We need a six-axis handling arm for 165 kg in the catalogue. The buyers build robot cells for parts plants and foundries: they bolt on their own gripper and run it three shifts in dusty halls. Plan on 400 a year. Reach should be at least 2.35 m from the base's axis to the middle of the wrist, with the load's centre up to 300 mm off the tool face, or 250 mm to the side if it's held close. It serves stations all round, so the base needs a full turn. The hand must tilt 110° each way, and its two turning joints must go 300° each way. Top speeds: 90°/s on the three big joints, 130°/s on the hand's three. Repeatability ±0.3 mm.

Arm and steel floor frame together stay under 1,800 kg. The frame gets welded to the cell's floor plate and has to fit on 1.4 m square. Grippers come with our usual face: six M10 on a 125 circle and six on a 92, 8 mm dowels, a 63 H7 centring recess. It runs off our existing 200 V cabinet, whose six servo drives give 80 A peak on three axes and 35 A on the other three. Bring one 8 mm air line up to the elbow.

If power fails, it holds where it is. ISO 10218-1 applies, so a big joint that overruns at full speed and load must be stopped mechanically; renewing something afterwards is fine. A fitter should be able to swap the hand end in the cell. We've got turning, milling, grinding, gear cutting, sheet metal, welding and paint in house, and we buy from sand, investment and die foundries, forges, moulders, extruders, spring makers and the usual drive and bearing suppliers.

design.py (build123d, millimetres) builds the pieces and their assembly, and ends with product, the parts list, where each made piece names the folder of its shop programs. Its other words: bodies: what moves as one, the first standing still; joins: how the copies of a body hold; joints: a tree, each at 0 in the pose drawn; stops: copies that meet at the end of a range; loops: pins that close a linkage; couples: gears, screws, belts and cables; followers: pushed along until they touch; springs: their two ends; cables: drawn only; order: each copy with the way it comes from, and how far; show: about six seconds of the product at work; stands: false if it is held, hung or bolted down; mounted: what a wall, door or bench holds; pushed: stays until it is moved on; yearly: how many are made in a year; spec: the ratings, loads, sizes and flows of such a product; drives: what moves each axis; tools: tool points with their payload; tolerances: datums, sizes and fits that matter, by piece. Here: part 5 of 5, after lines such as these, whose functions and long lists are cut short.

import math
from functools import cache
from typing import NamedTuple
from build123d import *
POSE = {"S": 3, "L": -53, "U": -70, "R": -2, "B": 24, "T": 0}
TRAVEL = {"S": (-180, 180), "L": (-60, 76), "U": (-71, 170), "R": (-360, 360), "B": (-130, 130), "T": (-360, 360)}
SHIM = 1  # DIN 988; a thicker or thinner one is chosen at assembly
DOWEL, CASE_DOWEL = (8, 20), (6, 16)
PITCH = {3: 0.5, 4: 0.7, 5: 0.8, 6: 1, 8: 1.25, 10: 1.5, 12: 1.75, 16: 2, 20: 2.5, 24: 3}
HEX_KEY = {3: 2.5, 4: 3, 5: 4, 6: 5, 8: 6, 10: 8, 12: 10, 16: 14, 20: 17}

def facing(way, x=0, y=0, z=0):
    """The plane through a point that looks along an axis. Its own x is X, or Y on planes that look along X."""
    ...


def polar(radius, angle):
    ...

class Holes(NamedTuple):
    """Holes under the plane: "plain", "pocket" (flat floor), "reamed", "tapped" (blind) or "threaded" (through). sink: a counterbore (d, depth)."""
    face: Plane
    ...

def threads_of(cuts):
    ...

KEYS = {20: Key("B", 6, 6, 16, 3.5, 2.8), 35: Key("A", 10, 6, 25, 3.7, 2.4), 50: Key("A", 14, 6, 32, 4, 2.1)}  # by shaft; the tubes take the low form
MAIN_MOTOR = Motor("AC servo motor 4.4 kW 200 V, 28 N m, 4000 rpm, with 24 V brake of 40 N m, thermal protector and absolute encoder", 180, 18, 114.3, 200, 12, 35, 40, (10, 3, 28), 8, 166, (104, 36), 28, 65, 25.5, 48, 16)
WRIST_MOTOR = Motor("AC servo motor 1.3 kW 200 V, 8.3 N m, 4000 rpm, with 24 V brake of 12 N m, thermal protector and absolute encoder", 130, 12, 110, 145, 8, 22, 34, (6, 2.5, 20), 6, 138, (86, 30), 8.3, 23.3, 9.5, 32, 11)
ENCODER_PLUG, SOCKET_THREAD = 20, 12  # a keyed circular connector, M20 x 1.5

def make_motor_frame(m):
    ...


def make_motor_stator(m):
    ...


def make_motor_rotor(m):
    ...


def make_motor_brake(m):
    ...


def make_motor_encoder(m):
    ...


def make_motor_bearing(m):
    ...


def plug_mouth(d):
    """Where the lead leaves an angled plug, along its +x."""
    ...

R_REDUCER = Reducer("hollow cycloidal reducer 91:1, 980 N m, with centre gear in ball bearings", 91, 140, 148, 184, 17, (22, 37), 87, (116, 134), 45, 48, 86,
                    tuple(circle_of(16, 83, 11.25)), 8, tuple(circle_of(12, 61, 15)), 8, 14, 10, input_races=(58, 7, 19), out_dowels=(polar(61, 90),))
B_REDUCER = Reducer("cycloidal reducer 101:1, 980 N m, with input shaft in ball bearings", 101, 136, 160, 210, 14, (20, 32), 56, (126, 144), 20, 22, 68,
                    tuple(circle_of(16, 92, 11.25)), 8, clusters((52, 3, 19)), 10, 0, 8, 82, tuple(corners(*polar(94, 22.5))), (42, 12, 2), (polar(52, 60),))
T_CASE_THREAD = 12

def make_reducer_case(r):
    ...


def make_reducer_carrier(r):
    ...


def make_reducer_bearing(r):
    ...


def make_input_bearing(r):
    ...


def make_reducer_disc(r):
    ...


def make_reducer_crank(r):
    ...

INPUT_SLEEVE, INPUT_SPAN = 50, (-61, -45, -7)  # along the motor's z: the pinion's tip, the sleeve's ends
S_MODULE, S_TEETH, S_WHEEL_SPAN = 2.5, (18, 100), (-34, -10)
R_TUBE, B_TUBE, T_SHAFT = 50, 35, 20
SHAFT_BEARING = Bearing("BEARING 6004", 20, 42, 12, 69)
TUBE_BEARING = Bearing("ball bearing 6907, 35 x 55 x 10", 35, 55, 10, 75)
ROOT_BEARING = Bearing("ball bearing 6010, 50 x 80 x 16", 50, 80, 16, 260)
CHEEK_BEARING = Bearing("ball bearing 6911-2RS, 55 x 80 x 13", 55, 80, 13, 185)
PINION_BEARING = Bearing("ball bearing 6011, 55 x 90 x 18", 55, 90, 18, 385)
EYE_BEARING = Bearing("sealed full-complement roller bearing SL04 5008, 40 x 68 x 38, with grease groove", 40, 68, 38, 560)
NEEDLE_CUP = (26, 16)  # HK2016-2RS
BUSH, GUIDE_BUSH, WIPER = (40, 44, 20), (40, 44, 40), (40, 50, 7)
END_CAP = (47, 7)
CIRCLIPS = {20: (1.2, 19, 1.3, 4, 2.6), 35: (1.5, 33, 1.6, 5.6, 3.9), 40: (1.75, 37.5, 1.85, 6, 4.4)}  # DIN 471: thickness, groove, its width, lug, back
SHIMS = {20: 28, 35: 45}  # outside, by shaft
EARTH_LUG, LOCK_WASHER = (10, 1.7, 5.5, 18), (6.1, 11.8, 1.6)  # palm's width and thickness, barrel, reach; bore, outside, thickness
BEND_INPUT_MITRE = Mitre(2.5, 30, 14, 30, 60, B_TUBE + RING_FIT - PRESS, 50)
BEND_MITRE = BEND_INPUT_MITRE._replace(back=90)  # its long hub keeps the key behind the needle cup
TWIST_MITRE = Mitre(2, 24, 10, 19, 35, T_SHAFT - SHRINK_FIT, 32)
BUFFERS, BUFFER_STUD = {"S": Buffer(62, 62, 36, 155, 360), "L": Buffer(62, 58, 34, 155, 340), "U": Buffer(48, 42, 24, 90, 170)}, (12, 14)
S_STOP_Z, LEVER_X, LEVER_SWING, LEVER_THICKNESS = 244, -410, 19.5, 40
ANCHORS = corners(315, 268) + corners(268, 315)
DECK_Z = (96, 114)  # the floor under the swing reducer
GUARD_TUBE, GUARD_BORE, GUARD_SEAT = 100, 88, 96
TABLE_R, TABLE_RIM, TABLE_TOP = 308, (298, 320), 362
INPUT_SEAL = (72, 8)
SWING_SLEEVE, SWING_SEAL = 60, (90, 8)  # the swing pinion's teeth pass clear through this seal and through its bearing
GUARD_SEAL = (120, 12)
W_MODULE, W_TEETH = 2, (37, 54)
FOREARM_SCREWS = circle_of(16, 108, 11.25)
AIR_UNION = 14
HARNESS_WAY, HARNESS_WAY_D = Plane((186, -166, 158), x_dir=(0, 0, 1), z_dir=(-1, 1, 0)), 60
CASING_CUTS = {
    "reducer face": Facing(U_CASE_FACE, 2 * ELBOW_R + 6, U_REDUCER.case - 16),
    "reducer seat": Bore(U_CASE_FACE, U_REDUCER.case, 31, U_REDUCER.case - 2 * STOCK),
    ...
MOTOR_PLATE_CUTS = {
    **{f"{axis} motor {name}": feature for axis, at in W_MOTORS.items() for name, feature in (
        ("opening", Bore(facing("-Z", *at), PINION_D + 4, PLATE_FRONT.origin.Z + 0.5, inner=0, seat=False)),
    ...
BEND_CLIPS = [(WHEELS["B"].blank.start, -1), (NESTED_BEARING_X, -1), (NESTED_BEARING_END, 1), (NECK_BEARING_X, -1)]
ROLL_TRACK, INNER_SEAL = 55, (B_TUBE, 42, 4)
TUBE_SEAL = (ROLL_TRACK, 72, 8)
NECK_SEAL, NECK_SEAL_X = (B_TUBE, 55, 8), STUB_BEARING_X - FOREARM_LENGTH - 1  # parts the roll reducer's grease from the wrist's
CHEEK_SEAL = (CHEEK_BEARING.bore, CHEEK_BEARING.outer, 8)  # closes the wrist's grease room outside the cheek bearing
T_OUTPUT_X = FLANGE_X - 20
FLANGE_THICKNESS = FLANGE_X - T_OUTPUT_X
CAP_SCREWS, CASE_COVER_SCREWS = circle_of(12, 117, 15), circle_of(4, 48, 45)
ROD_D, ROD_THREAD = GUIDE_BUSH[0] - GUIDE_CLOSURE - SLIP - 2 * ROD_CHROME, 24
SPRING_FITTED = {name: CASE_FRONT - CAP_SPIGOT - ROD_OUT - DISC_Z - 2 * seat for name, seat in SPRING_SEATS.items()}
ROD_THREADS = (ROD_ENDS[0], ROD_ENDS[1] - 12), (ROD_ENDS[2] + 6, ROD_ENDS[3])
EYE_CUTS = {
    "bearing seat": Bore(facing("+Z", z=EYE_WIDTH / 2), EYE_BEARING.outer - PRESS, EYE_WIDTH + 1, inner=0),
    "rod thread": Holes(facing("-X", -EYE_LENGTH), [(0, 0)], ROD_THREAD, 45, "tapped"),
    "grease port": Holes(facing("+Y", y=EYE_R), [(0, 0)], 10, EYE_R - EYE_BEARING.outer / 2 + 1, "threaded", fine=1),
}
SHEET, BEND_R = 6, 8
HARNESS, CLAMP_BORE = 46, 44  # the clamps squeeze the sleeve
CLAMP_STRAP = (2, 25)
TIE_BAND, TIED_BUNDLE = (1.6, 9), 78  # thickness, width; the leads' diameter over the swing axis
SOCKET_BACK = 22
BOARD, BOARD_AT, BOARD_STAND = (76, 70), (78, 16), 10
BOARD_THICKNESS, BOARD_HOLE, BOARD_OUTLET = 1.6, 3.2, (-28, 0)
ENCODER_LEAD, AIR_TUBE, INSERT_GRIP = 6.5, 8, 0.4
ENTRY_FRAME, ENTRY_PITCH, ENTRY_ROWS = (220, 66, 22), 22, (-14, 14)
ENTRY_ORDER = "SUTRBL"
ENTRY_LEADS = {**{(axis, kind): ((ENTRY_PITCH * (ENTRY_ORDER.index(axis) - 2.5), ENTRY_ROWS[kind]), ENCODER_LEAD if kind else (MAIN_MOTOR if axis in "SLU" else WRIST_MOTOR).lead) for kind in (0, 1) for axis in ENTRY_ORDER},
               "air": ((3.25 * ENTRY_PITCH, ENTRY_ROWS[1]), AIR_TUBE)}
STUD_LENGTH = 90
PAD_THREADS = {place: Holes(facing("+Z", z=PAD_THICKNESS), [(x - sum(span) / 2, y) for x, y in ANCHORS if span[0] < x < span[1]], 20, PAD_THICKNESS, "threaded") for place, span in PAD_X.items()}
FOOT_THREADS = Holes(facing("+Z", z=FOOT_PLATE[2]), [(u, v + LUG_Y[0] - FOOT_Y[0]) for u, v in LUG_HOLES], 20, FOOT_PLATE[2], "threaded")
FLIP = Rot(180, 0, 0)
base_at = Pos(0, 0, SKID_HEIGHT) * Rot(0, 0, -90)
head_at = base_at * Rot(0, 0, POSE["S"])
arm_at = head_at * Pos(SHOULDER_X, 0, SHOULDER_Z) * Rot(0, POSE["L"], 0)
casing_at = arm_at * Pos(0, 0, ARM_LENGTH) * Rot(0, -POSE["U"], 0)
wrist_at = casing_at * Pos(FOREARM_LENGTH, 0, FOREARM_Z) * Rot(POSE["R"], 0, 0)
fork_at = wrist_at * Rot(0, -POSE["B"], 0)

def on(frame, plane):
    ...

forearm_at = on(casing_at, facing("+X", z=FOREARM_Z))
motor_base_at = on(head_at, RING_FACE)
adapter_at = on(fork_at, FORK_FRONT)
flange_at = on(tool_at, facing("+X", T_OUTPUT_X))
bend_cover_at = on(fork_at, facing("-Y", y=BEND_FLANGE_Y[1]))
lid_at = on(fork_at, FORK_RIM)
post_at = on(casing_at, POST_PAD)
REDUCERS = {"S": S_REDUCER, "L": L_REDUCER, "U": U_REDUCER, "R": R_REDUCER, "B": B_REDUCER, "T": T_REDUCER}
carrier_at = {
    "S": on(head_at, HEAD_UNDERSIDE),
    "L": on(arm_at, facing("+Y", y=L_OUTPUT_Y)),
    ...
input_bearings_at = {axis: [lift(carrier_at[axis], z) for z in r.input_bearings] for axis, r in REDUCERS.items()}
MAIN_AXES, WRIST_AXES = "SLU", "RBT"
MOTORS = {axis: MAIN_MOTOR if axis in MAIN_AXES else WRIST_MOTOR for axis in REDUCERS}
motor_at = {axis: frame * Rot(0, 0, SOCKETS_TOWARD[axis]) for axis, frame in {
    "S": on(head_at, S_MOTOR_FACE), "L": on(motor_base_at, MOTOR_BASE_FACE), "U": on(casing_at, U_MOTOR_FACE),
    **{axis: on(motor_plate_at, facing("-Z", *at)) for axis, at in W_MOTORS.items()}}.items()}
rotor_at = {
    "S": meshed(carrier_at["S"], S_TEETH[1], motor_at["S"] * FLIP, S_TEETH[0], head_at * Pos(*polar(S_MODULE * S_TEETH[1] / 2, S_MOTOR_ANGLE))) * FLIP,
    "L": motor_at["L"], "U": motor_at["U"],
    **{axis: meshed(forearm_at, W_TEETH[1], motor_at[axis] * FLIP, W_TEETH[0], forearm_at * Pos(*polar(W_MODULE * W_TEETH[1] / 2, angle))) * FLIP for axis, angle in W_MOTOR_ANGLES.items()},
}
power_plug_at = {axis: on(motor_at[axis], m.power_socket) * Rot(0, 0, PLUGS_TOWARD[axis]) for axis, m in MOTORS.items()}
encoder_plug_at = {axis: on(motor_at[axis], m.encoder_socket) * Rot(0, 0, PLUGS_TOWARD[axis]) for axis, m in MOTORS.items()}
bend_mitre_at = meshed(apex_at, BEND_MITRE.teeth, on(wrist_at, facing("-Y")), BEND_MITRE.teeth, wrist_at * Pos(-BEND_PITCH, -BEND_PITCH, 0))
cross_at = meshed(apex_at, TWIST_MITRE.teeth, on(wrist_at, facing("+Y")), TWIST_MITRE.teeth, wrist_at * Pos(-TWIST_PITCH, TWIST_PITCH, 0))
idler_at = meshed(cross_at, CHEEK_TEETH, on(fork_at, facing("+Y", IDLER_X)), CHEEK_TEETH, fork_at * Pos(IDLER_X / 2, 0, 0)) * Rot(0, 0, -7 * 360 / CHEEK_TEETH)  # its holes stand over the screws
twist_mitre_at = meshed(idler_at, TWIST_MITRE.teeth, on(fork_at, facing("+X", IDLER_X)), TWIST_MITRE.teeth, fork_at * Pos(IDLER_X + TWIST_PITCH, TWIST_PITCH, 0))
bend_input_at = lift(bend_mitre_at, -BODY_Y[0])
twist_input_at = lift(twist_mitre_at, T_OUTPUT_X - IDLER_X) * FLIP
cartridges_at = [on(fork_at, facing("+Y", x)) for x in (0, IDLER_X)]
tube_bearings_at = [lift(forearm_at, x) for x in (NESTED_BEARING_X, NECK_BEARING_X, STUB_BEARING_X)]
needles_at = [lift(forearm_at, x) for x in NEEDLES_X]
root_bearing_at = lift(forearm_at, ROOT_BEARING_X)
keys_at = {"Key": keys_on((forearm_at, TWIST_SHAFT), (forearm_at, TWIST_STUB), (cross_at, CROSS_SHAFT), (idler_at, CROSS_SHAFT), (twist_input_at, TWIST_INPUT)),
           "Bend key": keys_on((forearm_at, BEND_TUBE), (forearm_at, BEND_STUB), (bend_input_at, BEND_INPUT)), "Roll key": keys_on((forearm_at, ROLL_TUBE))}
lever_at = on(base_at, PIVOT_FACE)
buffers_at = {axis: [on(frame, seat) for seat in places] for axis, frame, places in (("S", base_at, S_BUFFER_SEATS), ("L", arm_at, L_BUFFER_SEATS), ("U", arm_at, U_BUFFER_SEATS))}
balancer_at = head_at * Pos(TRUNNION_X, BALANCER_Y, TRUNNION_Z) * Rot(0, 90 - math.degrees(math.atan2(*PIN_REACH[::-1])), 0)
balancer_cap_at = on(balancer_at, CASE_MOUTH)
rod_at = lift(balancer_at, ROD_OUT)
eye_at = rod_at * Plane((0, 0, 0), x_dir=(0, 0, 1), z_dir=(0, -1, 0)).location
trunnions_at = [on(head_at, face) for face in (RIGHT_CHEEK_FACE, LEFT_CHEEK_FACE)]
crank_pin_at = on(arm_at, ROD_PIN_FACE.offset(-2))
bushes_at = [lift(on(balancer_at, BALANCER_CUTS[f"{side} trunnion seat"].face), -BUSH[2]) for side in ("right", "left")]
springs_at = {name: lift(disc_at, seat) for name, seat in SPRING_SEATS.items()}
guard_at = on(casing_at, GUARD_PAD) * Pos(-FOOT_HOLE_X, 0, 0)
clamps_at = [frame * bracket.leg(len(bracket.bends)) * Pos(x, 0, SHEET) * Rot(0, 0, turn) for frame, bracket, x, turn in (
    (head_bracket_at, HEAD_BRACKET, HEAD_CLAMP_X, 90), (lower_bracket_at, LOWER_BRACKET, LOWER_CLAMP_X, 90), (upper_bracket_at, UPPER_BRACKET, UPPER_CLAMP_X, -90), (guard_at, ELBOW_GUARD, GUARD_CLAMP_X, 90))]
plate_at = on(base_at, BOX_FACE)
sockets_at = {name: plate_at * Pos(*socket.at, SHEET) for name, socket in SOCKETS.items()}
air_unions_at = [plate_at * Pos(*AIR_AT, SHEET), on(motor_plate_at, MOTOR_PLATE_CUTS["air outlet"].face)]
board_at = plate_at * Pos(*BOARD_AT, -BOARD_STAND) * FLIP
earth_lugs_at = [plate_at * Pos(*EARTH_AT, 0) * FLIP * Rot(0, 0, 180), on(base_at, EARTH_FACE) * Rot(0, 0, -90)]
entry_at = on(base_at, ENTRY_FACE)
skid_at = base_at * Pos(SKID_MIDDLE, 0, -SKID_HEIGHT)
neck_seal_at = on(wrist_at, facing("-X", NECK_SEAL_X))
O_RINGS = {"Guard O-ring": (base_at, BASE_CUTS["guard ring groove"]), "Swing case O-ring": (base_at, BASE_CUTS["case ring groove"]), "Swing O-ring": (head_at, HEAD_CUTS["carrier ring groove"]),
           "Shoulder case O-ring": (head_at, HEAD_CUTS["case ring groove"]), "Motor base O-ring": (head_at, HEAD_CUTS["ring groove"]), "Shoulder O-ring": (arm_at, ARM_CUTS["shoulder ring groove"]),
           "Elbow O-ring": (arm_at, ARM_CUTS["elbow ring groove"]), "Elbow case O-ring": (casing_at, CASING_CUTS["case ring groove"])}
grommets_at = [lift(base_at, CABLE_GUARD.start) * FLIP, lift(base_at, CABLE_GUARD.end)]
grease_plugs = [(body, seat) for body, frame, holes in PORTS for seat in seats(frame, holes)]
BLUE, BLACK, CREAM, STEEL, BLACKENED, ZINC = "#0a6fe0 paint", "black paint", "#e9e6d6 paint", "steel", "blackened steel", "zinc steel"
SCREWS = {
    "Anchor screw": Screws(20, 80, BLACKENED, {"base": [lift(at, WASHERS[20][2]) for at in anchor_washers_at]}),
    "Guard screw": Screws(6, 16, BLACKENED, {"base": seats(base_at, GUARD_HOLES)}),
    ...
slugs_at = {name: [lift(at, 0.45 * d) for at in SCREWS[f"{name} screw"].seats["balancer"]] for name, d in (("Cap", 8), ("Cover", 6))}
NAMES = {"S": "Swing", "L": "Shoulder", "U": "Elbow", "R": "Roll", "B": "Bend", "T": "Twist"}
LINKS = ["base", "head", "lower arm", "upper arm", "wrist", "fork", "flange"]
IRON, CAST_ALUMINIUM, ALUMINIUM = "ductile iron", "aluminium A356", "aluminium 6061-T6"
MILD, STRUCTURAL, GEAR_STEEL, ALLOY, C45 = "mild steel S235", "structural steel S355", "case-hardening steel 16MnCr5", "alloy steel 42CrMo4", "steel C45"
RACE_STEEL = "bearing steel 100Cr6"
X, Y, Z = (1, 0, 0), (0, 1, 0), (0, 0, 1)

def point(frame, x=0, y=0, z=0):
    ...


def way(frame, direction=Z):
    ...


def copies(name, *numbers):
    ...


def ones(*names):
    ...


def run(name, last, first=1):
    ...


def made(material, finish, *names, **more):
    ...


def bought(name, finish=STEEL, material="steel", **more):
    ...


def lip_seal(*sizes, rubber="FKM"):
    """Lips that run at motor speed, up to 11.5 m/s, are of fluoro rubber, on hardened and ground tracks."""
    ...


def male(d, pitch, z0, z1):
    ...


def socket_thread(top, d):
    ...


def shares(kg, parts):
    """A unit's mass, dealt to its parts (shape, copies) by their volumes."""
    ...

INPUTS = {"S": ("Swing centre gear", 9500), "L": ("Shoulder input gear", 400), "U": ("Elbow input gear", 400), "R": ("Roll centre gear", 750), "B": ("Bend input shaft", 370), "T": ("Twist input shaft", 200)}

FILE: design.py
def reducer_pieces(axis):
    r, (gear, gear_grams) = REDUCERS[axis], INPUTS[axis]
    grams = shares(r.kg - gear_grams / 1000, {"case": (make_reducer_case(r), 1), "carrier": (make_reducer_carrier(r), 1), "bearing": (make_reducer_bearing(r), 2), "disc": (make_reducer_disc(r), 2), "crank": (make_reducer_crank(r), 3),
                                              **({"input bearing": (make_input_bearing(r), 2)} if r.input_races else {})})
    parts = {part: bought(r.name, BLUE if part in ("case", "carrier") and axis != "T" else STEEL, grams=g) for part, g in grams.items()}
    if r.out_depth:
        parts["carrier"]["threads"] = Holes(facing("-Z"), [(u, -v) for u, v in r.out_holes], r.out_screw, r.out_depth, "threaded").threads()
    if r.flange == r.case:
        parts["case"]["threads"] = Holes(r.case_face, r.case_holes, r.case_screw, T_CASE_THREAD, "threaded").threads()
    if r.cover_holes:
        parts["case"]["threads"] = Holes(r.case_face, r.cover_holes, 5, r.flange_span[1] - r.flange_span[0], "threaded").threads()
    return {**{f"{NAMES[axis]} reducer {part}": entry for part, entry in parts.items()}, gear: bought(r.name, grams=gear_grams)}


def motor_pieces(name, m):
    grams = shares(m.kg, {"frame": (make_motor_frame(m), 1), "stator": (make_motor_stator(m), 1), "rotor": (make_motor_rotor(m), 1), "brake": (make_motor_brake(m), 1), "encoder": (make_motor_encoder(m), 1), "bearing": (make_motor_bearing(m), 2)})
    parts = {part: bought(m.name, {"frame": BLACK, "stator": "copper", "encoder": "black plastic"}.get(part, STEEL), grams=g) for part, g in grams.items()}
    parts["rotor"]["threads"] = Holes(facing("-Z", z=-m.shaft_length), [(0, 0)], m.end_screw, 3 * m.end_screw, "threaded").threads()
    parts["frame"]["threads"] = [{**socket_thread(socket.offset(SOCKET_THREAD), d), "male": True} for socket, d in ((m.power_socket, m.plug), (m.encoder_socket, ENCODER_PLUG))]
    return {f"{name} motor {part}": entry for part, entry in parts.items()}


PIECES = {
    **made(MILD, CREAM, "Rail", "Deck", "Lug", "Gusset"),
    **made(MILD, CREAM, "Front pad", threads=PAD_THREADS["front"].threads()),
    **made(MILD, CREAM, "Rear pad", threads=PAD_THREADS["rear"].threads()),
    **made(MILD, CREAM, "Foot plate", threads=FOOT_THREADS.threads()),
    **made(IRON, BLUE, "Base", "Head", "Motor base", "Lower arm", "Wrist base", "Fork", "Balancer case"),
    **made(CAST_ALUMINIUM, BLUE, "Elbow casing", "Forearm"),
    **made(ALUMINIUM, BLUE, "Motor plate", "Harness post", "Bend cover"),
    **made(MILD, BLUE, "Connector plate", "Gear lid", "Balancer cover"),
    **made(MILD, BLACK, "Head bracket", "Lower bracket", "Upper bracket", "Elbow guard", "Guard gusset"),
    **made(STRUCTURAL, BLUE, "Stop lever"),
    **made(C45, STEEL, "Twist adapter", "Tool flange", "Cartridge", "Spring disc", "Cable guard", "Rod guide"),
    **made(C45, BLUE, "Balancer cap", "Nose plate"),
    **made(C45, BLUE, "Rod eye", threads=threads_of(EYE_CUTS)),
    **made(ALLOY, "chrome", "Spring rod", threads=[male(ROD_THREAD, PITCH[ROD_THREAD], *span) for span in ROD_THREADS]),
    **made(ALLOY, BLUE, "Trunnion pin", "Crank pin", "Stop pin"),
    **made(ALLOY, STEEL, "Roll tube", "Bend tube", "Bend stub", "Cross shaft"),
    **made(RACE_STEEL, STEEL, "Twist shaft", "Twist stub"),  # needles run straight on them
    **made(GEAR_STEEL, STEEL, "Swing pinion", "Roll pinion", "Bend pinion", "Twist pinion", "Roll wheel", "Bend wheel", "Twist wheel", "Cheek gear", "Bend sleeve", "Twist sleeve"),
    **made("spring steel", BLACKENED, "Outer spring", "Inner spring"),
    **made("FR4", "green plastic", "Battery board"),
    **{name: entry for axis in REDUCERS for name, entry in reducer_pieces(axis).items()},
    **motor_pieces("Main", MAIN_MOTOR),
    **motor_pieces("Wrist", WRIST_MOTOR),
    **{f"{name} bearing {ring} ring": bought(b.name, grams=round(b.grams * share)) for name, b in (("Shaft", SHAFT_BEARING), ("Tube", TUBE_BEARING), ("Root", ROOT_BEARING), ("Cheek", CHEEK_BEARING),
                                                                                                         ("Pinion", PINION_BEARING), ("Eye", EYE_BEARING))
       for ring, share in (("inner", 0.3), ("outer", 0.7))},
    **{f"Needle {part}": bought("sealed needle bearing HK2016-2RS, {} x {} x {}".format(T_SHAFT, *NEEDLE_CUP), grams=8) for part in ("cup", "cage")},
    **{f"{name} circlip": bought("shaft circlip DIN 471 {} x {:g}, groove {} x {:g}".format(d, *CIRCLIPS[d][:3]), BLACKENED, "spring steel", flexible=True) for name, d in (("Shaft", T_SHAFT), ("Bend tube", B_TUBE), ("Crank pin", EYE_BEARING.bore))},
    **{name: {"bought": f"ORING {groove.d - 3}x3"} for name, (_, groove) in O_RINGS.items()},
    **{name: {"bought": f"ISO4762 M{s.d}x{s.length}", "finish": s.finish} for name, s in SCREWS.items()},
    "Bend mitre gear": bought(BEND_MITRE.name, grams=600),
    "Bend input mitre gear": bought(BEND_INPUT_MITRE.name, grams=370),
    "Twist mitre gear": bought(TWIST_MITRE.name, grams=100),
    **{name: bought("parallel key DIN6885 {} {} x {} x {}, steel C45".format(*KEYS[d])) for name, d in (("Key", T_SHAFT), ("Bend key", B_TUBE), ("Roll key", R_TUBE))},
    **{f"{name} shim": bought(f"shim ring DIN 988 {d} x {SHIMS[d]} x {SHIM}") for name, d in (("Shaft", T_SHAFT), ("Bend", B_TUBE))},
    "Dowel": {"bought": "ISO2338 {}x{}".format(*DOWEL)},
    **{name: bought("straight diamond locating pin {} x {}, hardened and ground, with a press-fit shank".format(*sizes)) for name, sizes in (("Diamond pin", DOWEL), ("Case dowel", CASE_DOWEL))},
    "Anchor washer": {"bought": "ISO7089 M20", "finish": BLACKENED},
    "Forearm washer": {"bought": "ISO7089 M10", "finish": BLUE},
    **{name: bought("wrapped composite bush {} x {} x {}".format(*sizes), grams=2 * sizes[2]) for name, sizes in (("Bush", BUSH), ("Guide bush", GUIDE_BUSH))},
    "Rod wiper": bought("rod wiper seal {} x {} x {}, nbr in a steel case".format(*WIPER), "black rubber", "rubber NBR"),
    **{f"{NAMES[axis]} buffer": bought(b.name, BLACKENED, grams=b.grams, threads=[male(BUFFER_STUD[0], PITCH[BUFFER_STUD[0]], 0, -BUFFER_STUD[1])]) for axis, b in BUFFERS.items()},
    "Swing input seal": lip_seal(SWING_SLEEVE, *SWING_SEAL),
    "Input seal": lip_seal(INPUT_SLEEVE, *INPUT_SEAL),
    "Guard seal": lip_seal(GUARD_TUBE, *GUARD_SEAL, rubber="NBR"),
    "Cheek seal": lip_seal(*CHEEK_SEAL, rubber="NBR"),
    "Roll tube seal": lip_seal(*TUBE_SEAL),
    "Bend tube seal": lip_seal(*INNER_SEAL),
    "Neck seal": lip_seal(*NECK_SEAL),
    "End cap": bought("end cover seal {} x {}, nbr on steel".format(*END_CAP), "black rubber", "rubber NBR"),
    "Cable tie": bought("heavy cable tie {1} x {0}, PA66".format(*TIE_BAND), "black plastic", "PA6", flexible=True),
    "Grommet": bought(f"push-in edge grommet for a bore of {GUARD_BORE}, nbr", "black rubber", "rubber NBR"),
    "Grease plug": bought("taper screw plug DIN906 M10x1, steel, hexagon socket 5", threads=[male(10, 1, 0, -8)]),
    "Stud": {"bought": f"ROD M20x{STUD_LENGTH}"},
    "Stud nut": {"bought": "ISO4032 M20"},
    "Rod nut": {"bought": f"ISO4032 M{ROD_THREAD}"},
    **{f"{name} slug": bought(f"hexagon steel slug, {HEX_KEY[d]} across flats, {d // 2} long") for name, d in (("Cap", 8), ("Cover", 6))},
    "Standoff": {"bought": f"STANDOFF M3x{SHEET + BOARD_STAND}"},
    "Earth lug": bought("bare ring terminal 6 mm2, M6", "tin", "copper, tinned", grams=2),
    "Earth lock washer": bought("spring lock washer M6, DIN 127 B, {} x {} x {}".format(*LOCK_WASHER), ZINC, grams=1),
    "Harness clamp": bought(f"two-hole saddle clamp {CLAMP_BORE} mm", ZINC, grams=60),
    "Entry frame": bought(f"split cable entry frame with {len(ENTRY_LEADS)} rubber inserts, strain relief to EN 62444", "black plastic", "PA6", grams=320),
    "Base socket": bought("keyed modular heavy-duty connector, size 48B, 9 poles 100 A, 9 poles 40 A, 12 poles 10 A and earth, 500 V, in bulkhead housing", "grey paint", "aluminium", grams=1300),
    "Encoder socket": bought("keyed heavy-duty connector, size 16B, 72 poles 10 A, in bulkhead housing", "grey paint", "aluminium", grams=330),
    "Air union": bought("bulkhead push-in fitting M14x1, 8 mm tube, 10 bar", "nickel", "brass", grams=35, threads=[male(AIR_UNION, 1, 0, -20)]),
    "Main power plug": bought("keyed angled motor plug, power and brake, 100 A 500 V", BLACK, "aluminium", grams=420, threads=[socket_thread(facing("+Z", z=SOCKET_THREAD), MAIN_MOTOR.plug)]),
    "Power plug": bought("keyed angled motor plug, power and brake, 46 A 500 V", BLACK, "aluminium", grams=160, threads=[socket_thread(facing("+Z", z=SOCKET_THREAD), WRIST_MOTOR.plug)]),
    "Encoder plug": bought("keyed angled encoder plug, 10 poles", BLACK, "aluminium", grams=50, threads=[socket_thread(facing("+Z", z=SOCKET_THREAD), ENCODER_PLUG)]),
}


def screws(name, body=None):
    carriers = [b for b, places in SCREWS[name].seats.items() for _ in places]
    return [f"{name}-{k}" for k, b in enumerate(carriers, 1) if body in (None, b)]


def reducer_case(axis):
    return ones(f"{NAMES[axis]} reducer case") + run(f"{NAMES[axis]} reducer bearing", 2)


def reducer_carrier(axis):
    return ones(f"{NAMES[axis]} reducer carrier") + run(f"{NAMES[axis]} reducer disc", 2) + run(f"{NAMES[axis]} reducer crank", 3) + (run(f"{NAMES[axis]} reducer input bearing", 2) if input_bearings_at[axis] else [])


def reducer(axis):
    return reducer_case(axis) + reducer_carrier(axis) + ones(INPUTS[axis][0])


def motor_part(axis, part):
    return f"Main motor {part}-{MAIN_AXES.index(axis) + 1}" if axis in MAIN_AXES else f"Wrist motor {part}-{WRIST_AXES.index(axis) + 1}"


def motor_housing(axis):
    name, k = motor_part(axis, "bearing").split("-")
    return [motor_part(axis, part) for part in ("frame", "stator", "brake", "encoder")] + copies(name, 2 * int(k) - 1, 2 * int(k))


def plugs(axis):
    k = list(MOTORS).index(axis) + 1
    return [f"Main power plug-{k}" if axis in MAIN_AXES else f"Power plug-{k - len(MAIN_AXES)}", f"Encoder plug-{k}"]


def motors(axes):
    return [copy for axis in axes for copy in motor_housing(axis) + plugs(axis)]


def rings(name, k=1):
    return [f"{name} bearing {ring} ring-{k}" for ring in ("inner", "outer")]


# The bend and twist drives pass through the joints before their own, so their shafts and motors turn with those joints too.
ROLLING_ROWS = {"B rotor with R": "Wrist motor bearing-3", "T rotor with R": "Wrist motor bearing-5", "T rotor with B": "Wrist motor bearing-6", "T shaft with B": "Needle cage-2"}
OWN = {
    "base": reducer_case("S"),
    "head": [*ones("Head", "Guard seal", "Motor base", "Swing O-ring", "Shoulder case O-ring", "Motor base O-ring", "Head bracket", "Harness clamp", "Cable tie", "Swing input seal", "Input seal", "Pinion bearing outer ring"),
             "Harness post-2", *run("Trunnion pin", 2), *reducer_carrier("S"), *reducer_case("L"), *motors("SL")],
    "lower arm": [*ones("Lower arm", "Shoulder O-ring", "Elbow O-ring", "Crank pin", "Crank pin circlip", "Eye bearing inner ring", "Lower bracket", "Upper bracket"), *run("Harness clamp", 3, 2),
                  *run("Shoulder buffer", 2), *run("Elbow buffer", 2), *reducer_carrier("L"), *reducer_carrier("U")],
    "upper arm": [*ones("Elbow casing", "Elbow case O-ring", "Motor plate", "Harness post", "Forearm", "Elbow guard", "Guard gusset", "Root bearing outer ring", "Shaft bearing outer ring"), "Harness clamp-4", "Input seal-2", "Air union-2",
                  "Dowel-1", "Diamond pin-4", *run("Roll tube seal", 2), *run("Forearm washer", len(FOREARM_SCREWS)), *reducer_case("U"), *reducer_case("R"), *(copy for copy in motors("URBT") if copy not in ROLLING_ROWS.values())],
    "wrist": [*ones("Wrist base", "Nose plate", "End cap", "Neck seal", "Cheek seal", "Cheek bearing outer ring"), *run("Tube bearing outer ring", 3, 2), "Shaft bearing outer ring-6", *run("Diamond pin", 2), *reducer_carrier("R"), *reducer_carrier("B")],
    "fork": [*ones("Fork", "Bend cover", "Gear lid", "Twist adapter", "Cheek bearing inner ring"), *run("Cartridge", 2), *run("Shaft bearing outer ring", 5, 2), "Dowel-2", "Diamond pin-5", "Case dowel-1", *reducer_case("B"), *reducer_case("T")],
    "flange": ["Tool flange-1", "Diamond pin-3", *reducer_carrier("T")],
    **{f"{axis} rotor": [motor_part(axis, "rotor"), f"{NAMES[axis]} {'input gear' if axis in 'LU' else 'pinion'}-1"] + ["Pinion bearing inner ring-1"] * (axis == "S") for axis in MOTORS},
    "S centre gear": ["Swing centre gear-1"],
    "R tube": [*ones("Roll tube", "Roll wheel", "Roll centre gear", "Root bearing inner ring", "Tube bearing outer ring", "Bend tube seal"), *run("Roll key", 2)],
    "B tube": [*ones("Bend tube", "Bend stub", "Bend sleeve", "Bend wheel", "Bend mitre gear", "Bend shim"), *run("Bend tube circlip", len(BEND_CLIPS)), *run("Tube bearing inner ring", 3), *run("Needle cup", 2), *run("Bend key", 2)],
    "T shaft": [*ones("Twist shaft", "Twist stub", "Twist sleeve", "Twist wheel", "Twist mitre gear", "Needle cage"), *copies("Shaft bearing inner ring", 1, 6), *run("Shaft circlip", 6), *run("Key", 2), *run("Shaft shim", 2)],
    "T cross shaft": [*ones("Cross shaft", "Cheek gear"), "Twist mitre gear-2", *run("Shaft bearing inner ring", 3, 2), *run("Shaft circlip", 8, 7), *run("Key", 4, 3), *run("Shaft shim", 4, 3)],
    "T idler": ["Cross shaft-2", "Cheek gear-2", "Twist mitre gear-3", *run("Shaft bearing inner ring", 5, 4), *run("Shaft circlip", 10, 9), *run("Key", 6, 5), *run("Shaft shim", 6, 5)],
    "B input": ["Bend input shaft-1", "Bend input mitre gear-1", "Bend key-3", "Bend shim-2"],
    "T input": ["Twist input shaft-1", "Twist mitre gear-4", "Shaft circlip-11", "Key-7", "Shaft shim-7"],
    **{body: [copy] for body, copy in ROLLING_ROWS.items()},
    "balancer": [*ones("Balancer case", "Balancer cap", "Balancer cover", "Outer spring", "Inner spring", "Rod guide", "Rod wiper"), *run("Bush", 2), *run("Guide bush", 2), *run("Cap slug", len(CAP_SCREWS)), *run("Cover slug", len(CASE_COVER_SCREWS))],
    "spring rod": ones("Spring rod", "Spring disc", "Rod nut", "Rod eye", "Eye bearing outer ring"),
    "stop lever": ["Stop lever-1"],
}
BODIES = {body: own + [copy for name in SCREWS for copy in screws(name, body)] + [f"Grease plug-{k}" for k, (b, _) in enumerate(grease_plugs, 1) if b == body] for body, own in OWN.items()}

JOINS = [
    *([f"Rail-{k}", "Deck-1", "weld"] for k in (1, 2)), *([pad, "Deck-1", "weld"] for pad in ones("Front pad", "Rear pad")),
    *([f"{piece}-{k}", f"Rail-{(k + 1) // 2}", "weld"] for piece in ("Lug", "Gusset", "Foot plate") for k in range(1, 5)),
    *([f"Standoff-{k}", "Connector plate-1", "press"] for k in range(1, 5)),
    ["Cable tie-1", "Harness post-2", "tie"], ["Guard gusset-1", "Elbow guard-1", "weld"],
    *([f"{name} sleeve-1", f"{name} stub-1", "glue"] for name in ("Bend", "Twist")),
    *([f"{name} slug-{k}", f"{name} screw-{k}", "glue"] for name, places in slugs_at.items() for k in range(1, len(places) + 1)),
    *([a, b, "press"] for a, b in (
        ("Grommet-1", "Cable guard-1"), ("Grommet-2", "Cable guard-1"), ("Guard seal-1", "Head-1"), ("Swing input seal-1", "Head-1"), ("Input seal-1", "Motor base-1"), ("Input seal-2", "Elbow casing-1"),
        ("Roll tube seal-1", "Forearm-1"), ("Roll tube seal-2", "Forearm-1"), ("Bend tube seal-1", "Roll tube-1"), ("Neck seal-1", "Wrist base-1"), ("Cheek seal-1", "Wrist base-1"), ("Nose plate-1", "Wrist base-1"), ("End cap-1", "Nose plate-1"),
        ("Bush-1", "Balancer case-1"), ("Bush-2", "Balancer case-1"), ("Rod guide-1", "Balancer cap-1"), *((copy, "Rod guide-1") for copy in (*run("Guide bush", 2), "Rod wiper-1")),
        ("Eye bearing outer ring-1", "Rod eye-1"), ("Pinion bearing outer ring-1", "Head-1"),
        *zip(run("Dowel", 2), ones("Elbow casing", "Fork")), *zip(run("Diamond pin", 5), ones("Wrist base", "Wrist base", "Tool flange", "Elbow casing", "Fork")), ("Case dowel-1", "Twist adapter-1"),
        ("Root bearing inner ring-1", "Roll tube-1"), ("Tube bearing outer ring-1", "Roll wheel-1"), *((ring, "Wrist base-1") for ring in run("Tube bearing outer ring", 3, 2)), ("Tube bearing inner ring-2", "Bend stub-1"),
        ("Cheek bearing outer ring-1", "Wrist base-1"), ("Shaft bearing outer ring-6", "Nose plate-1"),
        ("Needle cup-1", "Bend tube-1"), ("Needle cup-2", "Bend stub-1"), *((f"Shaft bearing outer ring-{k}", f"Cartridge-{k // 2}") for k in range(2, 6)),
        ("Roll wheel-1", "Roll tube-1"), ("Bend wheel-1", "Bend tube-1"), ("Bend mitre gear-1", "Bend stub-1"), ("Bend input mitre gear-1", "Bend input shaft-1"),
        ("Twist wheel-1", "Twist shaft-1"), ("Twist mitre gear-1", "Twist stub-1"), ("Twist mitre gear-4", "Twist input shaft-1"),
        *((gear, f"Cross shaft-{k}") for k in (1, 2) for gear in (f"Twist mitre gear-{k + 1}", f"Cheek gear-{k}")))),
]

AXES = {"S": (base_at, Z), "L": (arm_at, Y), "U": (casing_at, (0, -1, 0)), "R": (wrist_at, X), "B": (wrist_at, (0, -1, 0)), "T": (fork_at * Pos(T_OUTPUT_X, 0, 0), X)}


def hinge(name, fixed, moving, frame, direction=Z, **more):
    return {"name": name, "type": "hinge", "on": fixed, "moves": moving, "at": point(frame), "axis": way(frame, direction), **more}


JOINTS = [
    *(hinge(axis, LINKS[k], LINKS[k + 1], *AXES[axis], range=[end - POSE[axis] for end in TRAVEL[axis]]) for k, axis in enumerate(AXES)),
    *(hinge(body, fixed, body, rotor_at[body[0]]) for body, fixed in (
        ("S rotor", "head"), ("L rotor", "head"), ("U rotor", "upper arm"), ("R rotor", "upper arm"), ("B rotor with R", "upper arm"), ("B rotor", "B rotor with R"),
        ("T rotor with R", "upper arm"), ("T rotor with B", "T rotor with R"), ("T rotor", "T rotor with B"))),
    *(hinge(body, fixed, body, frame) for body, fixed, frame in (
        ("S centre gear", "head", carrier_at["S"] * FLIP), ("R tube", "upper arm", root_bearing_at), ("B tube", "wrist", tube_bearings_at[1]), ("T shaft with B", "wrist", needles_at[1]), ("T shaft", "T shaft with B", needles_at[1]),
        ("B input", "fork", bend_input_at * FLIP), ("T cross shaft", "fork", cross_at), ("T idler", "fork", idler_at), ("T input", "fork", twist_mitre_at))),
    hinge("trunnion", "head", "balancer", balancer_at, Y, range=[-32, 2]),
    {"name": "spring rod", "type": "slide", "on": "balancer", "moves": "spring rod", "at": point(balancer_cap_at), "axis": way(balancer_at), "range": [-82, 68]},
    hinge("stop lever", "base", "stop lever", lever_at, range=[-LEVER_SWING, LEVER_SWING]),
]
STOPS = [
    *({"joint": "stop lever", "at": side * LEVER_SWING, "between": ["Stop lever-1", f"Swing buffer-{k}"]} for k, side in ((1, 1), (2, -1))),
]


def couple(follows, drive, ratio, *between, **more):
    return {"follows": follows, "drive": drive, "ratio": ratio, "between": list(between), **more}


SWING_STAGE, WRIST_STAGE = S_TEETH[1] / S_TEETH[0], W_TEETH[1] / W_TEETH[0]
COUPLES = [
    *(couple(body, axis, REDUCERS[axis].ratio, f"{INPUTS[axis][0]}-1", f"{NAMES[axis]} reducer {part}-1", unit=True) for axis, body, part in (
        ("S", "S centre gear", "crank"), ("L", "L rotor", "crank"), ("U", "U rotor", "crank"), ("R", "R tube", "crank"), ("B", "B input", "crank"), ("T", "T input", "crank"))),
    couple("S rotor", "S centre gear", -SWING_STAGE, "Swing pinion-1", "Swing centre gear-1"),
    couple("R rotor", "R tube", WRIST_STAGE, "Roll pinion-1", "Roll wheel-1"),
    couple("B tube", "B", 1 - B_REDUCER.ratio, "Bend mitre gear-1", "Bend input mitre gear-1"),
    couple("B rotor", "B tube", WRIST_STAGE, "Bend pinion-1", "Bend wheel-1"),
    couple("T idler", "T input", -1, "Twist mitre gear-3", "Twist mitre gear-4"),
    couple("T cross shaft", "T idler", -1, "Cheek gear-1", "Cheek gear-2"),
    couple("T shaft", "T cross shaft", 1, "Twist mitre gear-1", "Twist mitre gear-2"),
    couple("T rotor", "T shaft", WRIST_STAGE, "Twist pinion-1", "Twist wheel-1"),
    couple("B rotor with R", "R", WRIST_STAGE, "Bend pinion-1", "Bend wheel-1"),
    couple("T shaft with B", "B", -1, "Twist mitre gear-1", "Twist mitre gear-2"),
    couple("T rotor with R", "R", WRIST_STAGE, "Twist pinion-1", "Twist wheel-1"),
    couple("T rotor with B", "T shaft with B", WRIST_STAGE, "Twist pinion-1", "Twist wheel-1"),
]

EFFICIENCY = 0.85
SPEEDS = {"S": 90, "L": 90, "U": 90, "R": 175, "B": 150, "T": 240}  # the controller caps the first three for their stops; their gearing allows 110
REDUCER_RATINGS = {"S": 4900, "L": 4400, "U": 3900, "R": 980, "B": 980, "T": 540}
GEARING = {axis: r.ratio * (SWING_STAGE if axis == "S" else WRIST_STAGE if axis in WRIST_AXES else 1) for axis, r in REDUCERS.items()}
DRIVES = [{"joint": axis, "by": [motor_part(axis, "stator"), motor_part(axis, "rotor")], "rated": min(REDUCER_RATINGS[axis], int(m.rated * GEARING[axis] * EFFICIENCY)),
           "peak": int(min(2.5 * REDUCER_RATINGS[axis], m.peak * GEARING[axis] * EFFICIENCY)), "speed": SPEEDS[axis], "brake": True, **{"B": {"with": "R"}, "T": {"with": "R"}}.get(axis, {})} for axis, m in MOTORS.items()]


def put(names, frame=None, travel=0, direction=Z, path=None):
    """One step: the copies come from a direction of the frame, or along a path of moves in it."""
    step = {"put": [names] if isinstance(names, str) else names}
    if path:
        step["path"] = [[round(c * Vector(move).length, 4) for c in way(frame, move)] for move in path]
    elif frame:
        step.update({"from": way(frame, direction), "travel": travel})
    return step


def drive_in(name, body=None, pick=slice(None)):
    s = SCREWS[name]
    return put(screws(name, body)[pick], (s.seats[body] if body else next(iter(s.seats.values())))[pick][0], s.length + 2)


def group(name, *steps):
    return {"group": name, "steps": list(steps)}


def grease_plugs_in(*numbers):
    return [put(f"Grease plug-{k}", grease_plugs[k - 1][1], 10) for k in numbers]


def key_in(name, k):
    return put(f"{name}-{k}", keys_at[name][k - 1], 5)


def buffers_on(axis):
    return [put(f"{NAMES[axis]} buffer-{k}", at, BUFFER_STUD[1] + 2) for k, at in enumerate(buffers_at[axis], 1)]


def earth_on(k):
    return [*(put(f"Earth {piece}-{k}", earth_lugs_at[k - 1], 10) for piece in ("lug", "lock washer")), drive_in("Earth screw", pick=slice(k - 1, k))]


def motor_group(axis, screw):
    return group(f"{axis} motor", put([*motor_housing(axis), motor_part(axis, "rotor")]), put(BODIES[f"{axis} rotor"][1], rotor_at[axis], 45, BACK), drive_in(screw, f"{axis} rotor"))


def plugs_on(axis):
    return [put(plug, at[axis], 15) for plug, at in zip(plugs(axis), (power_plug_at, encoder_plug_at))]


def cartridge_group(k):
    at = cartridges_at[k - 1]
    return group(f"cartridge {k}", put(f"Cartridge-{k}"), put(rings("Shaft", 2 * k), at, 20, BACK), put(rings("Shaft", 2 * k + 1), at, 20), put(f"Cross shaft-{k}", at, 110),
                 put(f"Shaft shim-{2 * k + 1}", at, 25, BACK), put(f"Shaft shim-{2 * k + 2}", at, 25), key_in("Key", 2 * k + 1), key_in("Key", 2 * k + 2),
                 put(f"Twist mitre gear-{k + 1}", at, 25, BACK), put(f"Shaft circlip-{2 * k + 5}", at, 8, BACK), put(f"Cheek gear-{k}", at, 25), put(f"Shaft circlip-{2 * k + 6}", at, 8))


def clamp_on(k, body, pick=slice(None)):
    return [put(f"Harness clamp-{k}", clamps_at[k - 1], 30), drive_in("Clamp screw", body, pick)]


BACK = (0, 0, -1)
FIRST, SECOND, THIRD = slice(0, 4), slice(4, 8), slice(8, 12)
# The wrist is built and shimmed on the bench, and goes on and comes off as one unit, at its twelve screws and two splines.
WRIST_UNIT = group(
    "wrist", put("Wrist base-1"), put(rings("Tube", 3), neck_seal_at, 60), put("Neck seal-1", neck_seal_at, 60), put("Diamond pin-1", carrier_at["R"], 15),
    group("bend stub", put("Bend stub-1"), put(["Needle cup-2", "Needle cage-2"], forearm_at, 20), put("Bend tube circlip-4", forearm_at, 70),
          put(rings("Tube", 2), forearm_at, 70), put("Bend shim-1", forearm_at, 60), key_in("Bend key", 2), put("Bend mitre gear-1", forearm_at, 60)), put("@bend stub", forearm_at, 270),
    group("twist stub", put("Twist stub-1"), put("Shaft circlip-3", forearm_at, 95), key_in("Key", 2), put("Twist mitre gear-1", forearm_at, 95), put("Shaft circlip-4", forearm_at, 75),
          put("Shaft circlip-5", forearm_at, 25), put("Shaft shim-1", forearm_at, 25)), put("@twist stub", forearm_at, 270), put("Twist sleeve-1", forearm_at, 30, BACK), put("Bend sleeve-1", forearm_at, 45, BACK),
    group("nose", put("Nose plate-1"), put(rings("Shaft", 6), forearm_at, 30)), put("@nose", forearm_at, 45), put("Shaft shim-2", forearm_at, 25), put("Shaft circlip-6", forearm_at, 25), put("End cap-1", forearm_at, 25),
    put(rings("Cheek"), wrist_at, 30, Y), put("Cheek seal-1", wrist_at, 15, Y), put("Fork-1", fork_at, 190, X), put("Diamond pin-2", bend_mitre_at, 40),
    group("bend reducer", put(reducer("B")), put("Bend shim-2", bend_mitre_at, 35, BACK), key_in("Bend key", 3), put("Bend input mitre gear-1", bend_mitre_at, 35, BACK)),
    put("@bend reducer", bend_mitre_at, 70), drive_in("Bend carrier screw"), drive_in("Bend case screw"), put("Bend cover-1", bend_cover_at, 45), drive_in("Bend cover screw"),
    *(step for k, pick in ((1, FIRST), (2, SECOND)) for step in (cartridge_group(k), put(f"@cartridge {k}", fork_at, 115, Y), drive_in("Cartridge screw", pick=pick))),
    put("Gear lid-1", lid_at, 20), drive_in("Lid screw"), put(["Dowel-2", "Diamond pin-5"], adapter_at, 15),
    group("twist unit", put(reducer("T")), put("Shaft shim-7", twist_input_at, 25), key_in("Key", 7), put("Twist mitre gear-4", twist_input_at, 25), put("Shaft circlip-11", twist_input_at, 8),
          group("adapter", put("Twist adapter-1"), put("Case dowel-1", adapter_at, 15)), put("@adapter", twist_input_at, 50), drive_in("Twist case screw")),
    put("@twist unit", adapter_at, 40), drive_in("Adapter screw"),
    group("tool flange", put("Tool flange-1"), put("Diamond pin-3", flange_at, 15, BACK)), put("@tool flange", flange_at, 20), drive_in("Flange screw"))
ORDER = [
    put("Deck-1"), put("Rail-1", skid_at, 50, (0, -1, 0)), put("Rail-2", skid_at, 50, Y), put(ones("Front pad", "Rear pad"), base_at, 50), put(run("Lug", 4), skid_at, 50, (0, -1, 0)), put(run("Gusset", 4), skid_at, 50, (0, -1, 0)),
    put(run("Foot plate", 4), base_at, 30, BACK), put(run("Stud", 4), base_at, 50), put(run("Stud nut", 4), base_at, 60),
    put("Base-1", base_at, 50), put(run("Anchor washer", len(ANCHORS)), base_at, 10), drive_in("Anchor screw"), *grease_plugs_in(1), put("Guard O-ring-1", base_at, 70),
    group("cable guard", put("Cable guard-1"), *(put(f"Grommet-{k}", at, 15) for k, at in enumerate(grommets_at, 1))), put("@cable guard", base_at, 80), drive_in("Guard screw"),
    put("Swing case O-ring-1", base_at, 20), put(reducer("S"), base_at, 260), drive_in("Swing case screw"), *buffers_on("S"), put("Stop lever-1", lever_at, 50), put("Stop pin-1", lever_at, 90), drive_in("Stop screw"),
    group("head", put("Head-1"), put("Guard seal-1", head_at, 100, BACK), put("Swing O-ring-1", head_at, 20, BACK), put(rings("Pinion"), head_at, 60), put("Swing input seal-1", head_at, 30), *grease_plugs_in(2)),
    put("@head", base_at, 130), drive_in("Head screw"), put("Harness post-2", head_at, 20), drive_in("Post screw", "head"),
    motor_group("S", "Swing pinion screw"), put("@S motor", head_at, 110), drive_in("Main motor screw", "head", FIRST),
    put("Shoulder case O-ring-1", head_at, 60, Y), put(reducer("L"), head_at, 200, Y), drive_in("Shoulder case screw"), put("Motor base O-ring-1", motor_base_at, 20), put("Motor base-1", motor_base_at, 90), drive_in("Motor base screw"),
    put("Input seal-1", motor_base_at, 30), put([*motor_housing("L"), motor_part("L", "rotor")], motor_base_at, 50), drive_in("Main motor screw", "head", SECOND), drive_in("Input gear screw", "L rotor"),
    group("lower arm", put("Lower arm-1"), put(ones("Shoulder O-ring", "Elbow O-ring"), arm_at, 40, Y), *grease_plugs_in(4, 5), *buffers_on("L"), *buffers_on("U")),
    put("@lower arm", head_at, 60, (0, -1, 0)), drive_in("Shoulder screw"),
    group("balancer", put("Balancer case-1"), put("Bush-1", bushes_at[0], 35), put("Bush-2", bushes_at[1], 35),
          group("rod", put("Spring rod-1"), put("Spring disc-1", rod_at, 70, BACK), put("Rod nut-1", rod_at, 35, BACK)), put("@rod", rod_at, 490),
          *(put(spring, rod_at, 600) for spring in ones("Outer spring", "Inner spring")),
          group("cap", put("Rod guide-1"), put("Guide bush-1", rod_at, 45, BACK), put("Guide bush-2", rod_at, 50), put("Rod wiper-1", rod_at, 10), put("Balancer cap-1", rod_at, 60)), put("@cap", rod_at, 520), drive_in("Cap screw"), put(run("Cap slug", len(CAP_SCREWS)), slugs_at["Cap"][0], 8),
          group("eye", put("Rod eye-1"), put(rings("Eye"), eye_at, 45), *grease_plugs_in(6)), put("@eye", rod_at, 45), put("Balancer cover-1", rod_at, 20, BACK), drive_in("Cover screw"), put(run("Cover slug", len(CASE_COVER_SCREWS)), slugs_at["Cover"][0], 8)),
    put("@balancer", rod_at, path=[(16, 0, 0), (0, 0, -700)]), put("Trunnion pin-1", trunnions_at[0], 85), put("Trunnion pin-2", trunnions_at[1], 85), put("Crank pin-1", crank_pin_at, 165),
    put("Crank pin circlip-1", crank_pin_at, path=[(0, 0, -8), (-80, 0, 0)]), drive_in("Pin screw", "head", FIRST), drive_in("Pin screw", "head", SECOND), drive_in("Pin screw", "lower arm"),
    group("upper arm", put("Elbow casing-1"), put(["Dowel-1", "Diamond pin-4"], forearm_at, 15, BACK),
          group("roll tube", put("Roll tube-1"), put(rings("Root"), forearm_at, 80, BACK), key_in("Roll key", 1), put("Bend tube seal-1", forearm_at, 10)), put("@roll tube", forearm_at, 90),
          group("forearm", put("Forearm-1"), put("Roll tube seal-1", forearm_at, 20, BACK), put("Roll tube seal-2", forearm_at, 140)), put("@forearm", forearm_at, 630),
          put(run("Forearm washer", len(FOREARM_SCREWS)), forearm_at, 10), drive_in("Forearm screw"), put("Roll key-2", forearm_at, path=[(5, 0, 0), (0, 0, 120)]), put(reducer("R"), forearm_at, 120), drive_in("Roll case screw"),
          group("bend tube", put("Bend tube-1"), put(ones("Needle cup", "Needle cage"), forearm_at, 20, BACK), put("Bend tube circlip-3", forearm_at, 65, BACK)), put("@bend tube", forearm_at, 870, BACK),
          group("roll wheel", put("Roll wheel-1"), put(rings("Tube"), forearm_at, 30, BACK)), put("@roll wheel", forearm_at, 130, BACK), put("Bend tube circlip-2", forearm_at, 80, BACK),
          put("Bend key-1", forearm_at, path=[(4.5, 0, 0), (0, 0, -90)]), put("Bend wheel-1", forearm_at, 90, BACK), put("Bend tube circlip-1", forearm_at, 50, BACK),
          group("twist shaft", put("Twist shaft-1"), put("Shaft circlip-2", forearm_at, 40, BACK), key_in("Key", 1), put("Twist wheel-1", forearm_at, 40, BACK), put(rings("Shaft"), forearm_at, 20, BACK), put("Shaft circlip-1", forearm_at, 8, BACK)),
          put("@twist shaft", forearm_at, 870, BACK), WRIST_UNIT, put("@wrist", forearm_at, 30), *(put(screw, wrist_at, path=[(32, 0, 0), (0, u, v)]) for screw, (u, v) in zip(screws("Wrist screw"), R_REDUCER.out_holes)),
          put("Motor plate-1", forearm_at, 30, BACK), drive_in("Motor plate screw"),
          *(step for axis, pick in zip(WRIST_AXES, (FIRST, SECOND, THIRD)) for step in (motor_group(axis, "Pinion screw"), put(f"@{axis} motor", motor_at[axis], 100), drive_in("Wrist motor screw", pick=pick))),
          put("Elbow case O-ring-1", casing_at, 20, (0, -1, 0)), put(reducer("U"), casing_at, 170, (0, -1, 0)), drive_in("Elbow case screw"), put("Input seal-2", motor_at["U"], 30), put([*motor_housing("U"), motor_part("U", "rotor")], motor_at["U"], 50),
          drive_in("Elbow motor screw"), drive_in("Input gear screw", "U rotor"), put("Harness post-1", post_at, 20), drive_in("Post screw", "upper arm"), put("Air union-2", air_unions_at[1], 22), *grease_plugs_in(*range(7, len(grease_plugs) + 1))),
    put("@upper arm", head_at, 60, Y), drive_in("Elbow screw"), *grease_plugs_in(3),
    put("Head bracket-1", head_at, 70, (0, -1, 0)), drive_in("Bracket screw", "head"), put(ones("Lower bracket", "Upper bracket"), arm_at, 20, (0, -1, 0)), drive_in("Bracket screw", "lower arm"),
    group("guard", put("Elbow guard-1"), put("Guard gusset-1", guard_at, 10, Y), *clamp_on(4, "upper arm")), put("@guard", guard_at, 20),
    put(screws("Bracket screw", "upper arm"), guard_at, path=[(0, 0, 22), (0, -90, 0)]),
    *clamp_on(1, "head"), *clamp_on(2, "lower arm", slice(0, 2)), *clamp_on(3, "lower arm", slice(2, 4)), *(step for axis in MOTORS for step in plugs_on(axis)),
    group("connectors", put("Connector plate-1"), put(run("Standoff", 4), plate_at, 20), put("Battery board-1", board_at, 10), drive_in("Board screw"), put(ones("Base socket", "Encoder socket"), plate_at, 30), drive_in("Socket screw"), put("Air union-1", plate_at, 30),
          *earth_on(1)),
    put("Entry frame-1", entry_at, path=[(0, 0, 100), (0, -50, 0), (0, 0, 120)]), put(screws("Entry screw"), entry_at, 220), *earth_on(2), put("@connectors", plate_at, 40), drive_in("Plate screw"), {**put("Cable tie-1"), "in_place": "tied"},
]

# Electrics. The cabinet, which is left out, takes 3 x 200 V, 5 kVA, and holds the six servo drives, the brake supply and the two-channel
# stop circuit: a stop button drops the drives' contactors and the brake supply, and the springs apply all six brakes.
# Rail 1: motor power, 3 x 200 V from the drives, on socket 2BC.
#   S, L, U: drives 1 to 3, 34 A rated, 79 A peak; contacts and plugs of 100 A, leads 4 x 6 mm2.
#   R, B, T: drives 4 to 6, 11.5 A rated, 32 A peak; contacts of 40 A, plugs of 46 A, leads 4 x 1.5 mm2.
# Rail 2: brakes, 24 V, 6 A, on 2BC; six relay outputs of 1 A, each on a pair in its motor's power lead.
# Rail 3: encoders, 5 V, 1.5 A, on socket 1BC; six serial inputs, each on its motor's screened encoder lead.
# Rail 4: encoder backup, 3.6 V, under 1 mA, from the cells on the battery board, joined to the encoder leads at 1BC.
# Protective earth: from 2BC to the plate's earth screw, to a bare land on the base casting, and in every power lead. There are no fans; each motor's thermal protector reports through its encoder.
# The leads are laced into one bundle, whose lacing is left out, and the air line is a tube between the two unions
# All are torsion cables for 360 degrees a metre. Between the entry frame and the head's tie they lie in a slack loop, so the swing's half turn twists 1 m of them.
CLAMP_WRAP = 60  # a rubber wrap keeps the lower arm's clamps from chafing the sleeve
FRAMES = {"base": base_at, "head": head_at, "lower arm": arm_at, "upper arm": casing_at}
DOWN = (0, 0, -1)


def station(body, at, heading, frame=None):
    frame = frame or FRAMES[body]
    return body, Vector(point(frame, *at)), Vector(way(frame, heading))


def in_clamp(body, k, length=CLAMP_STRAP[1]):
    return [station(body, (0, y, CLAMP_BORE / 2), Y, clamps_at[k]) for y in (-length / 2, length / 2)]


LOOP_X, LOOP_R, LOOP_Z = 60, 78, 44
TRUNK = [station("base", (-130, -50, LOOP_Z), (1, -1, 0)), station("base", (LOOP_X, -2 * LOOP_R, LOOP_Z), X), station("base", (LOOP_X + LOOP_R, -LOOP_R, LOOP_Z), Y), station("base", (LOOP_X, 0, LOOP_Z), (-1, 0, 0)),
         station("base", (0, 0, DECK_Z[1]), Z), station("head", (0, 0, TABLE_TOP + 20), Z)]
SLEEVE = [station("head", (12, -95, 440), (0.2, -1, 0)), station("head", (70, -225, 405), (0.5, -1, -0.15)), *in_clamp("head", 0),
          station("head", (196, -424, 450), (1, -0.15, 0.9)), station("head", (290, -434, 540), (0.5, 0, 1)), station("lower arm", (26, -436, 46), (0.2, 0, 1)), station("lower arm", (22, -420, 192), (0, 0.1, 1)),
          *in_clamp("lower arm", 1), station("lower arm", (28, -420, 480), Z), station("lower arm", (34, -424, 640), Z), *in_clamp("lower arm", 2),
          station("lower arm", (-45, -432, 885), (-0.8, 0, 1)), station("lower arm", (-155, -438, 1030), (-0.4, 0, 1)), station("upper arm", (18, -442, -45), (0.35, 0, 1)), station("upper arm", (64, -446, 84), (0.4, 0, 1)),
          *in_clamp("upper arm", 3), station("upper arm", (219, -380, 157), (0.45, 1, 0)), station("upper arm", (250, -295, 157), Y)]
FAN_OUT = [*(station("upper arm", (0, 0, z), Z, on(casing_at, HARNESS_WAY)) for z in (-40, 55)), station("upper arm", (70, -96, 152), (-1, 0, 0))]
# Each motor's two leads: their places across the harness, and their ways from its end to the plugs.
LANES = {"S": ((30, 5), (27, -10)), "L": ((-30, 5), (-27, -10)), **{axis: (polar(13.5, 90 * k), polar(18, 45 + 90 * k)) for k, axis in enumerate("URBT")}}
BRANCHES = {
    "S": ([((-35, 32, 455), (-1, 0, 0.7)), ((-115, 26, 487), (-1, 0, 0.1))], [((-25, 32, 470), (-0.3, 0, 1)), ((-85, 42, 542), (-1, 0.6, 0.1))]),
    "L": ([((48, 30, 440), (1, 0.7, 0.3)), ((108, 110, 452), (0.4, 1, 0.1)), ((141, 200, 540), (0, 0.2, 1))], [((50, 38, 462), (1, 0.7, 0.3)), ((130, 110, 470), (0.6, 1, 0)), ((195, 270, 545), Z)]),
    "U": ([((-40, -92, 142), (-1, 0.2, 0)), ((-118, -38, 124), (-1, 1, -0.7))], [((-30, -76, 140), (-1, 0.5, 0)), ((-84, -10, 128), (0, 1, -0.5))]),
    "R": ([((-30, -80, 156), (-1, 0.5, 0.1)), ((-84, 0, 170), Y), ((-66, 135, 175), (1, 0.7, 0))], [((-40, -92, 168), (-1, 0.4, 0.1)), ((-102, -10, 184), Y), ((-88, 100, 180), (0.7, 1, -0.2))]),
    "B": ([((-30, -96, 184), (-1, 0.3, 0.9)), ((-66, -48, 290), (0.1, 0.3, 1))], [((-40, -104, 176), (-1, 0.1, 0.6)), ((-90, -66, 268), (0, 0.3, 1))]),
    "T": ([((-26, -76, 180), (-1, 0.6, 0.7)), ((-84, 30, 268), (-0.1, 1, 0.7)), ((-62, 136, 322), (1, 0.7, 0.3))], [((-34, -84, 190), (-1, 0.5, 0.7)), ((-102, 20, 280), (-0.1, 1, 0.7)), ((-86, 102, 322), (0.8, 1, 0.3))]),
}
AIR_BRANCH = [((-10, -60, 164), (-1, 0.8, 0.5)), ((-44, 10, 232), (0, 1, 0.5)), ((-20, 130, 250), (0.8, 1, 0)), ((70, 162, 250), X)]


def lane(stations, u, v):
    """The stations, moved aside by (u, v) across the harness, which is laid without twist."""
    side, moved = stations[0][2].cross(Vector(way(base_at))), []
    for (body, at, heading), before in zip(stations, stations[:1] + stations):
        side -= (before[2] + heading) * (side.dot(heading) / (1 + before[2].dot(heading)))
        moved.append((body, at + side * u + heading.cross(side) * v, heading))
    return moved


def cable(d, finish, stations):
    return {"d": d, "finish": finish, "through": [[body, [round(c, 2) for c in at], [round(c, 3) for c in heading]] for body, at, heading in stations]}


def in_entry(lead):
    return [station("base", (*ENTRY_LEADS[lead][0], z), DOWN, entry_at) for z in (ENTRY_FRAME[2], 0)]


def earth_lead(lug, start, *vias):
    return cable(4, "#9acd32 plastic", [station("base", (*start, -SOCKET_BACK), DOWN, sockets_at["2BC"]), *(station("base", *via, lug) for via in vias), station("base", (EARTH_LUG[3], 0, EARTH_LUG[2] / 2), (-1, 0, 0), lug)])


def motor_lead(axis, kind):
    m = MOTORS[axis]
    d, plug, plug_at, socket, pitch = (m.lead, m.plug, power_plug_at, sockets_at["2BC"], 18) if kind == 0 else (ENCODER_LEAD, ENCODER_PLUG, encoder_plug_at, sockets_at["1BC"], 12)
    body, shared = ("head", TRUNK) if axis in "SL" else ("upper arm", TRUNK + SLEEVE + FAN_OUT)
    pole = pitch * (ENTRY_ORDER.index(axis) - 2.5)
    return cable(d, "black rubber", [station("base", (pole, 0, -SOCKET_BACK), DOWN, socket), *in_entry((axis, kind)), *lane(shared, *LANES[axis][kind]), *(station(body, *via) for via in BRANCHES[axis][kind]),
                                     station(body, plug_mouth(plug), (-1, 0, 0), plug_at[axis])])


CABLES = [
    *(motor_lead(axis, kind) for axis in MOTORS for kind in (0, 1)),
    cable(HARNESS, "#8d8b86 fabric", SLEEVE),
    *(cable(HARNESS + 1, "black rubber", in_clamp("lower arm", k, CLAMP_WRAP)) for k in (1, 2)),
    cable(AIR_TUBE, "black plastic", [station("base", (0, 0, -20), DOWN, air_unions_at[0]), *in_entry("air"), *TRUNK, *SLEEVE, *FAN_OUT, *(station("upper arm", *via) for via in AIR_BRANCH), station("upper arm", (0, 0, 14), DOWN, air_unions_at[1])]),
    cable(4, "red plastic", [station("base", (*BOARD_OUTLET, 8), Z, board_at), station("base", (38, 0, -SOCKET_BACK), Z, sockets_at["1BC"])]),
    earth_lead(earth_lugs_at[0], (50, -28), ((EARTH_LUG[3] + 24, 0, 28), (-1, 0, 0)), ((EARTH_LUG[3] + 12, 0, 15), DOWN)),
    earth_lead(earth_lugs_at[1], (-54, -28), ((EARTH_LUG[3] + 60, -8, -30), (-1, 0, 0))),
]

# The motor plate's two pins set the wrist gears' centre distances, so both pairs of holes are held to a close position.
TOLERANCES = {piece: {"general": "ISO 2768-mK", "features": [{"at": point(seat, z=-holes.depth / 2), "size": "H7", "position": 0.04} for seat in holes.seats()]}
              for piece, holes in (("Elbow casing", CASING_CUTS["plate dowels"]), ("Motor plate", MOTOR_PLATE_CUTS["dowels"]))}

product = {
    "name": "Six-axis handling robot, 165 kg",
    "yearly": 400,
    "pieces": PIECES,
    "bodies": BODIES,
    "joins": JOINS,
    "joints": JOINTS,
    "loops": [{"between": ["spring rod", "lower arm"], "at": point(rod_at), "axis": way(arm_at, Y)}],
    "stops": STOPS,
    "couples": COUPLES,
    "followers": [{"joint": "stop lever", "between": ["Stop lever-1", "Head-1"], "pushed": True}],
    "springs": [{"copy": f"{name.title()} spring-1", "from": ["spring rod", point(at)], "to": ["balancer", point(at, z=SPRING_FITTED[name])]} for name, at in springs_at.items()],
    "drives": DRIVES,
    "tools": [{"on": "Tool flange-1", "at": point(flange_at, z=FLANGE_THICKNESS), "payload_kg": 165}],
    "cables": CABLES,
    "order": ORDER,
    "tolerances": TOLERANCES,
    "show": [
        {"move": {"S": -45, "L": 85, "U": 38, "B": -75}, "seconds": 1.5},
        {"move": {"L": 65, "U": 68, "B": -60, "T": 180}, "seconds": 1},
        {"move": {"S": 75, "L": 50, "U": 88, "R": 90, "B": 20}, "seconds": 1.5},
        {"move": {"L": 95, "U": 63, "R": 0, "B": -85, "T": -180}, "seconds": 1.5},
        {"move": {"S": 0, "L": 0, "U": 0, "B": 0, "T": 0}, "seconds": 1.5},
    ],
    "stands": False,
    "mounted": run("Foot plate", 4),  # welded to the cell's floor plate; at full reach the skid alone would tip
    "spec": {"grams": 1_510_000, "volts": 200, "mates": [["Tool flange-1", "PCD 125"]]},  # the arm's 1100 kg, and 410 kg of skid as estimated
}
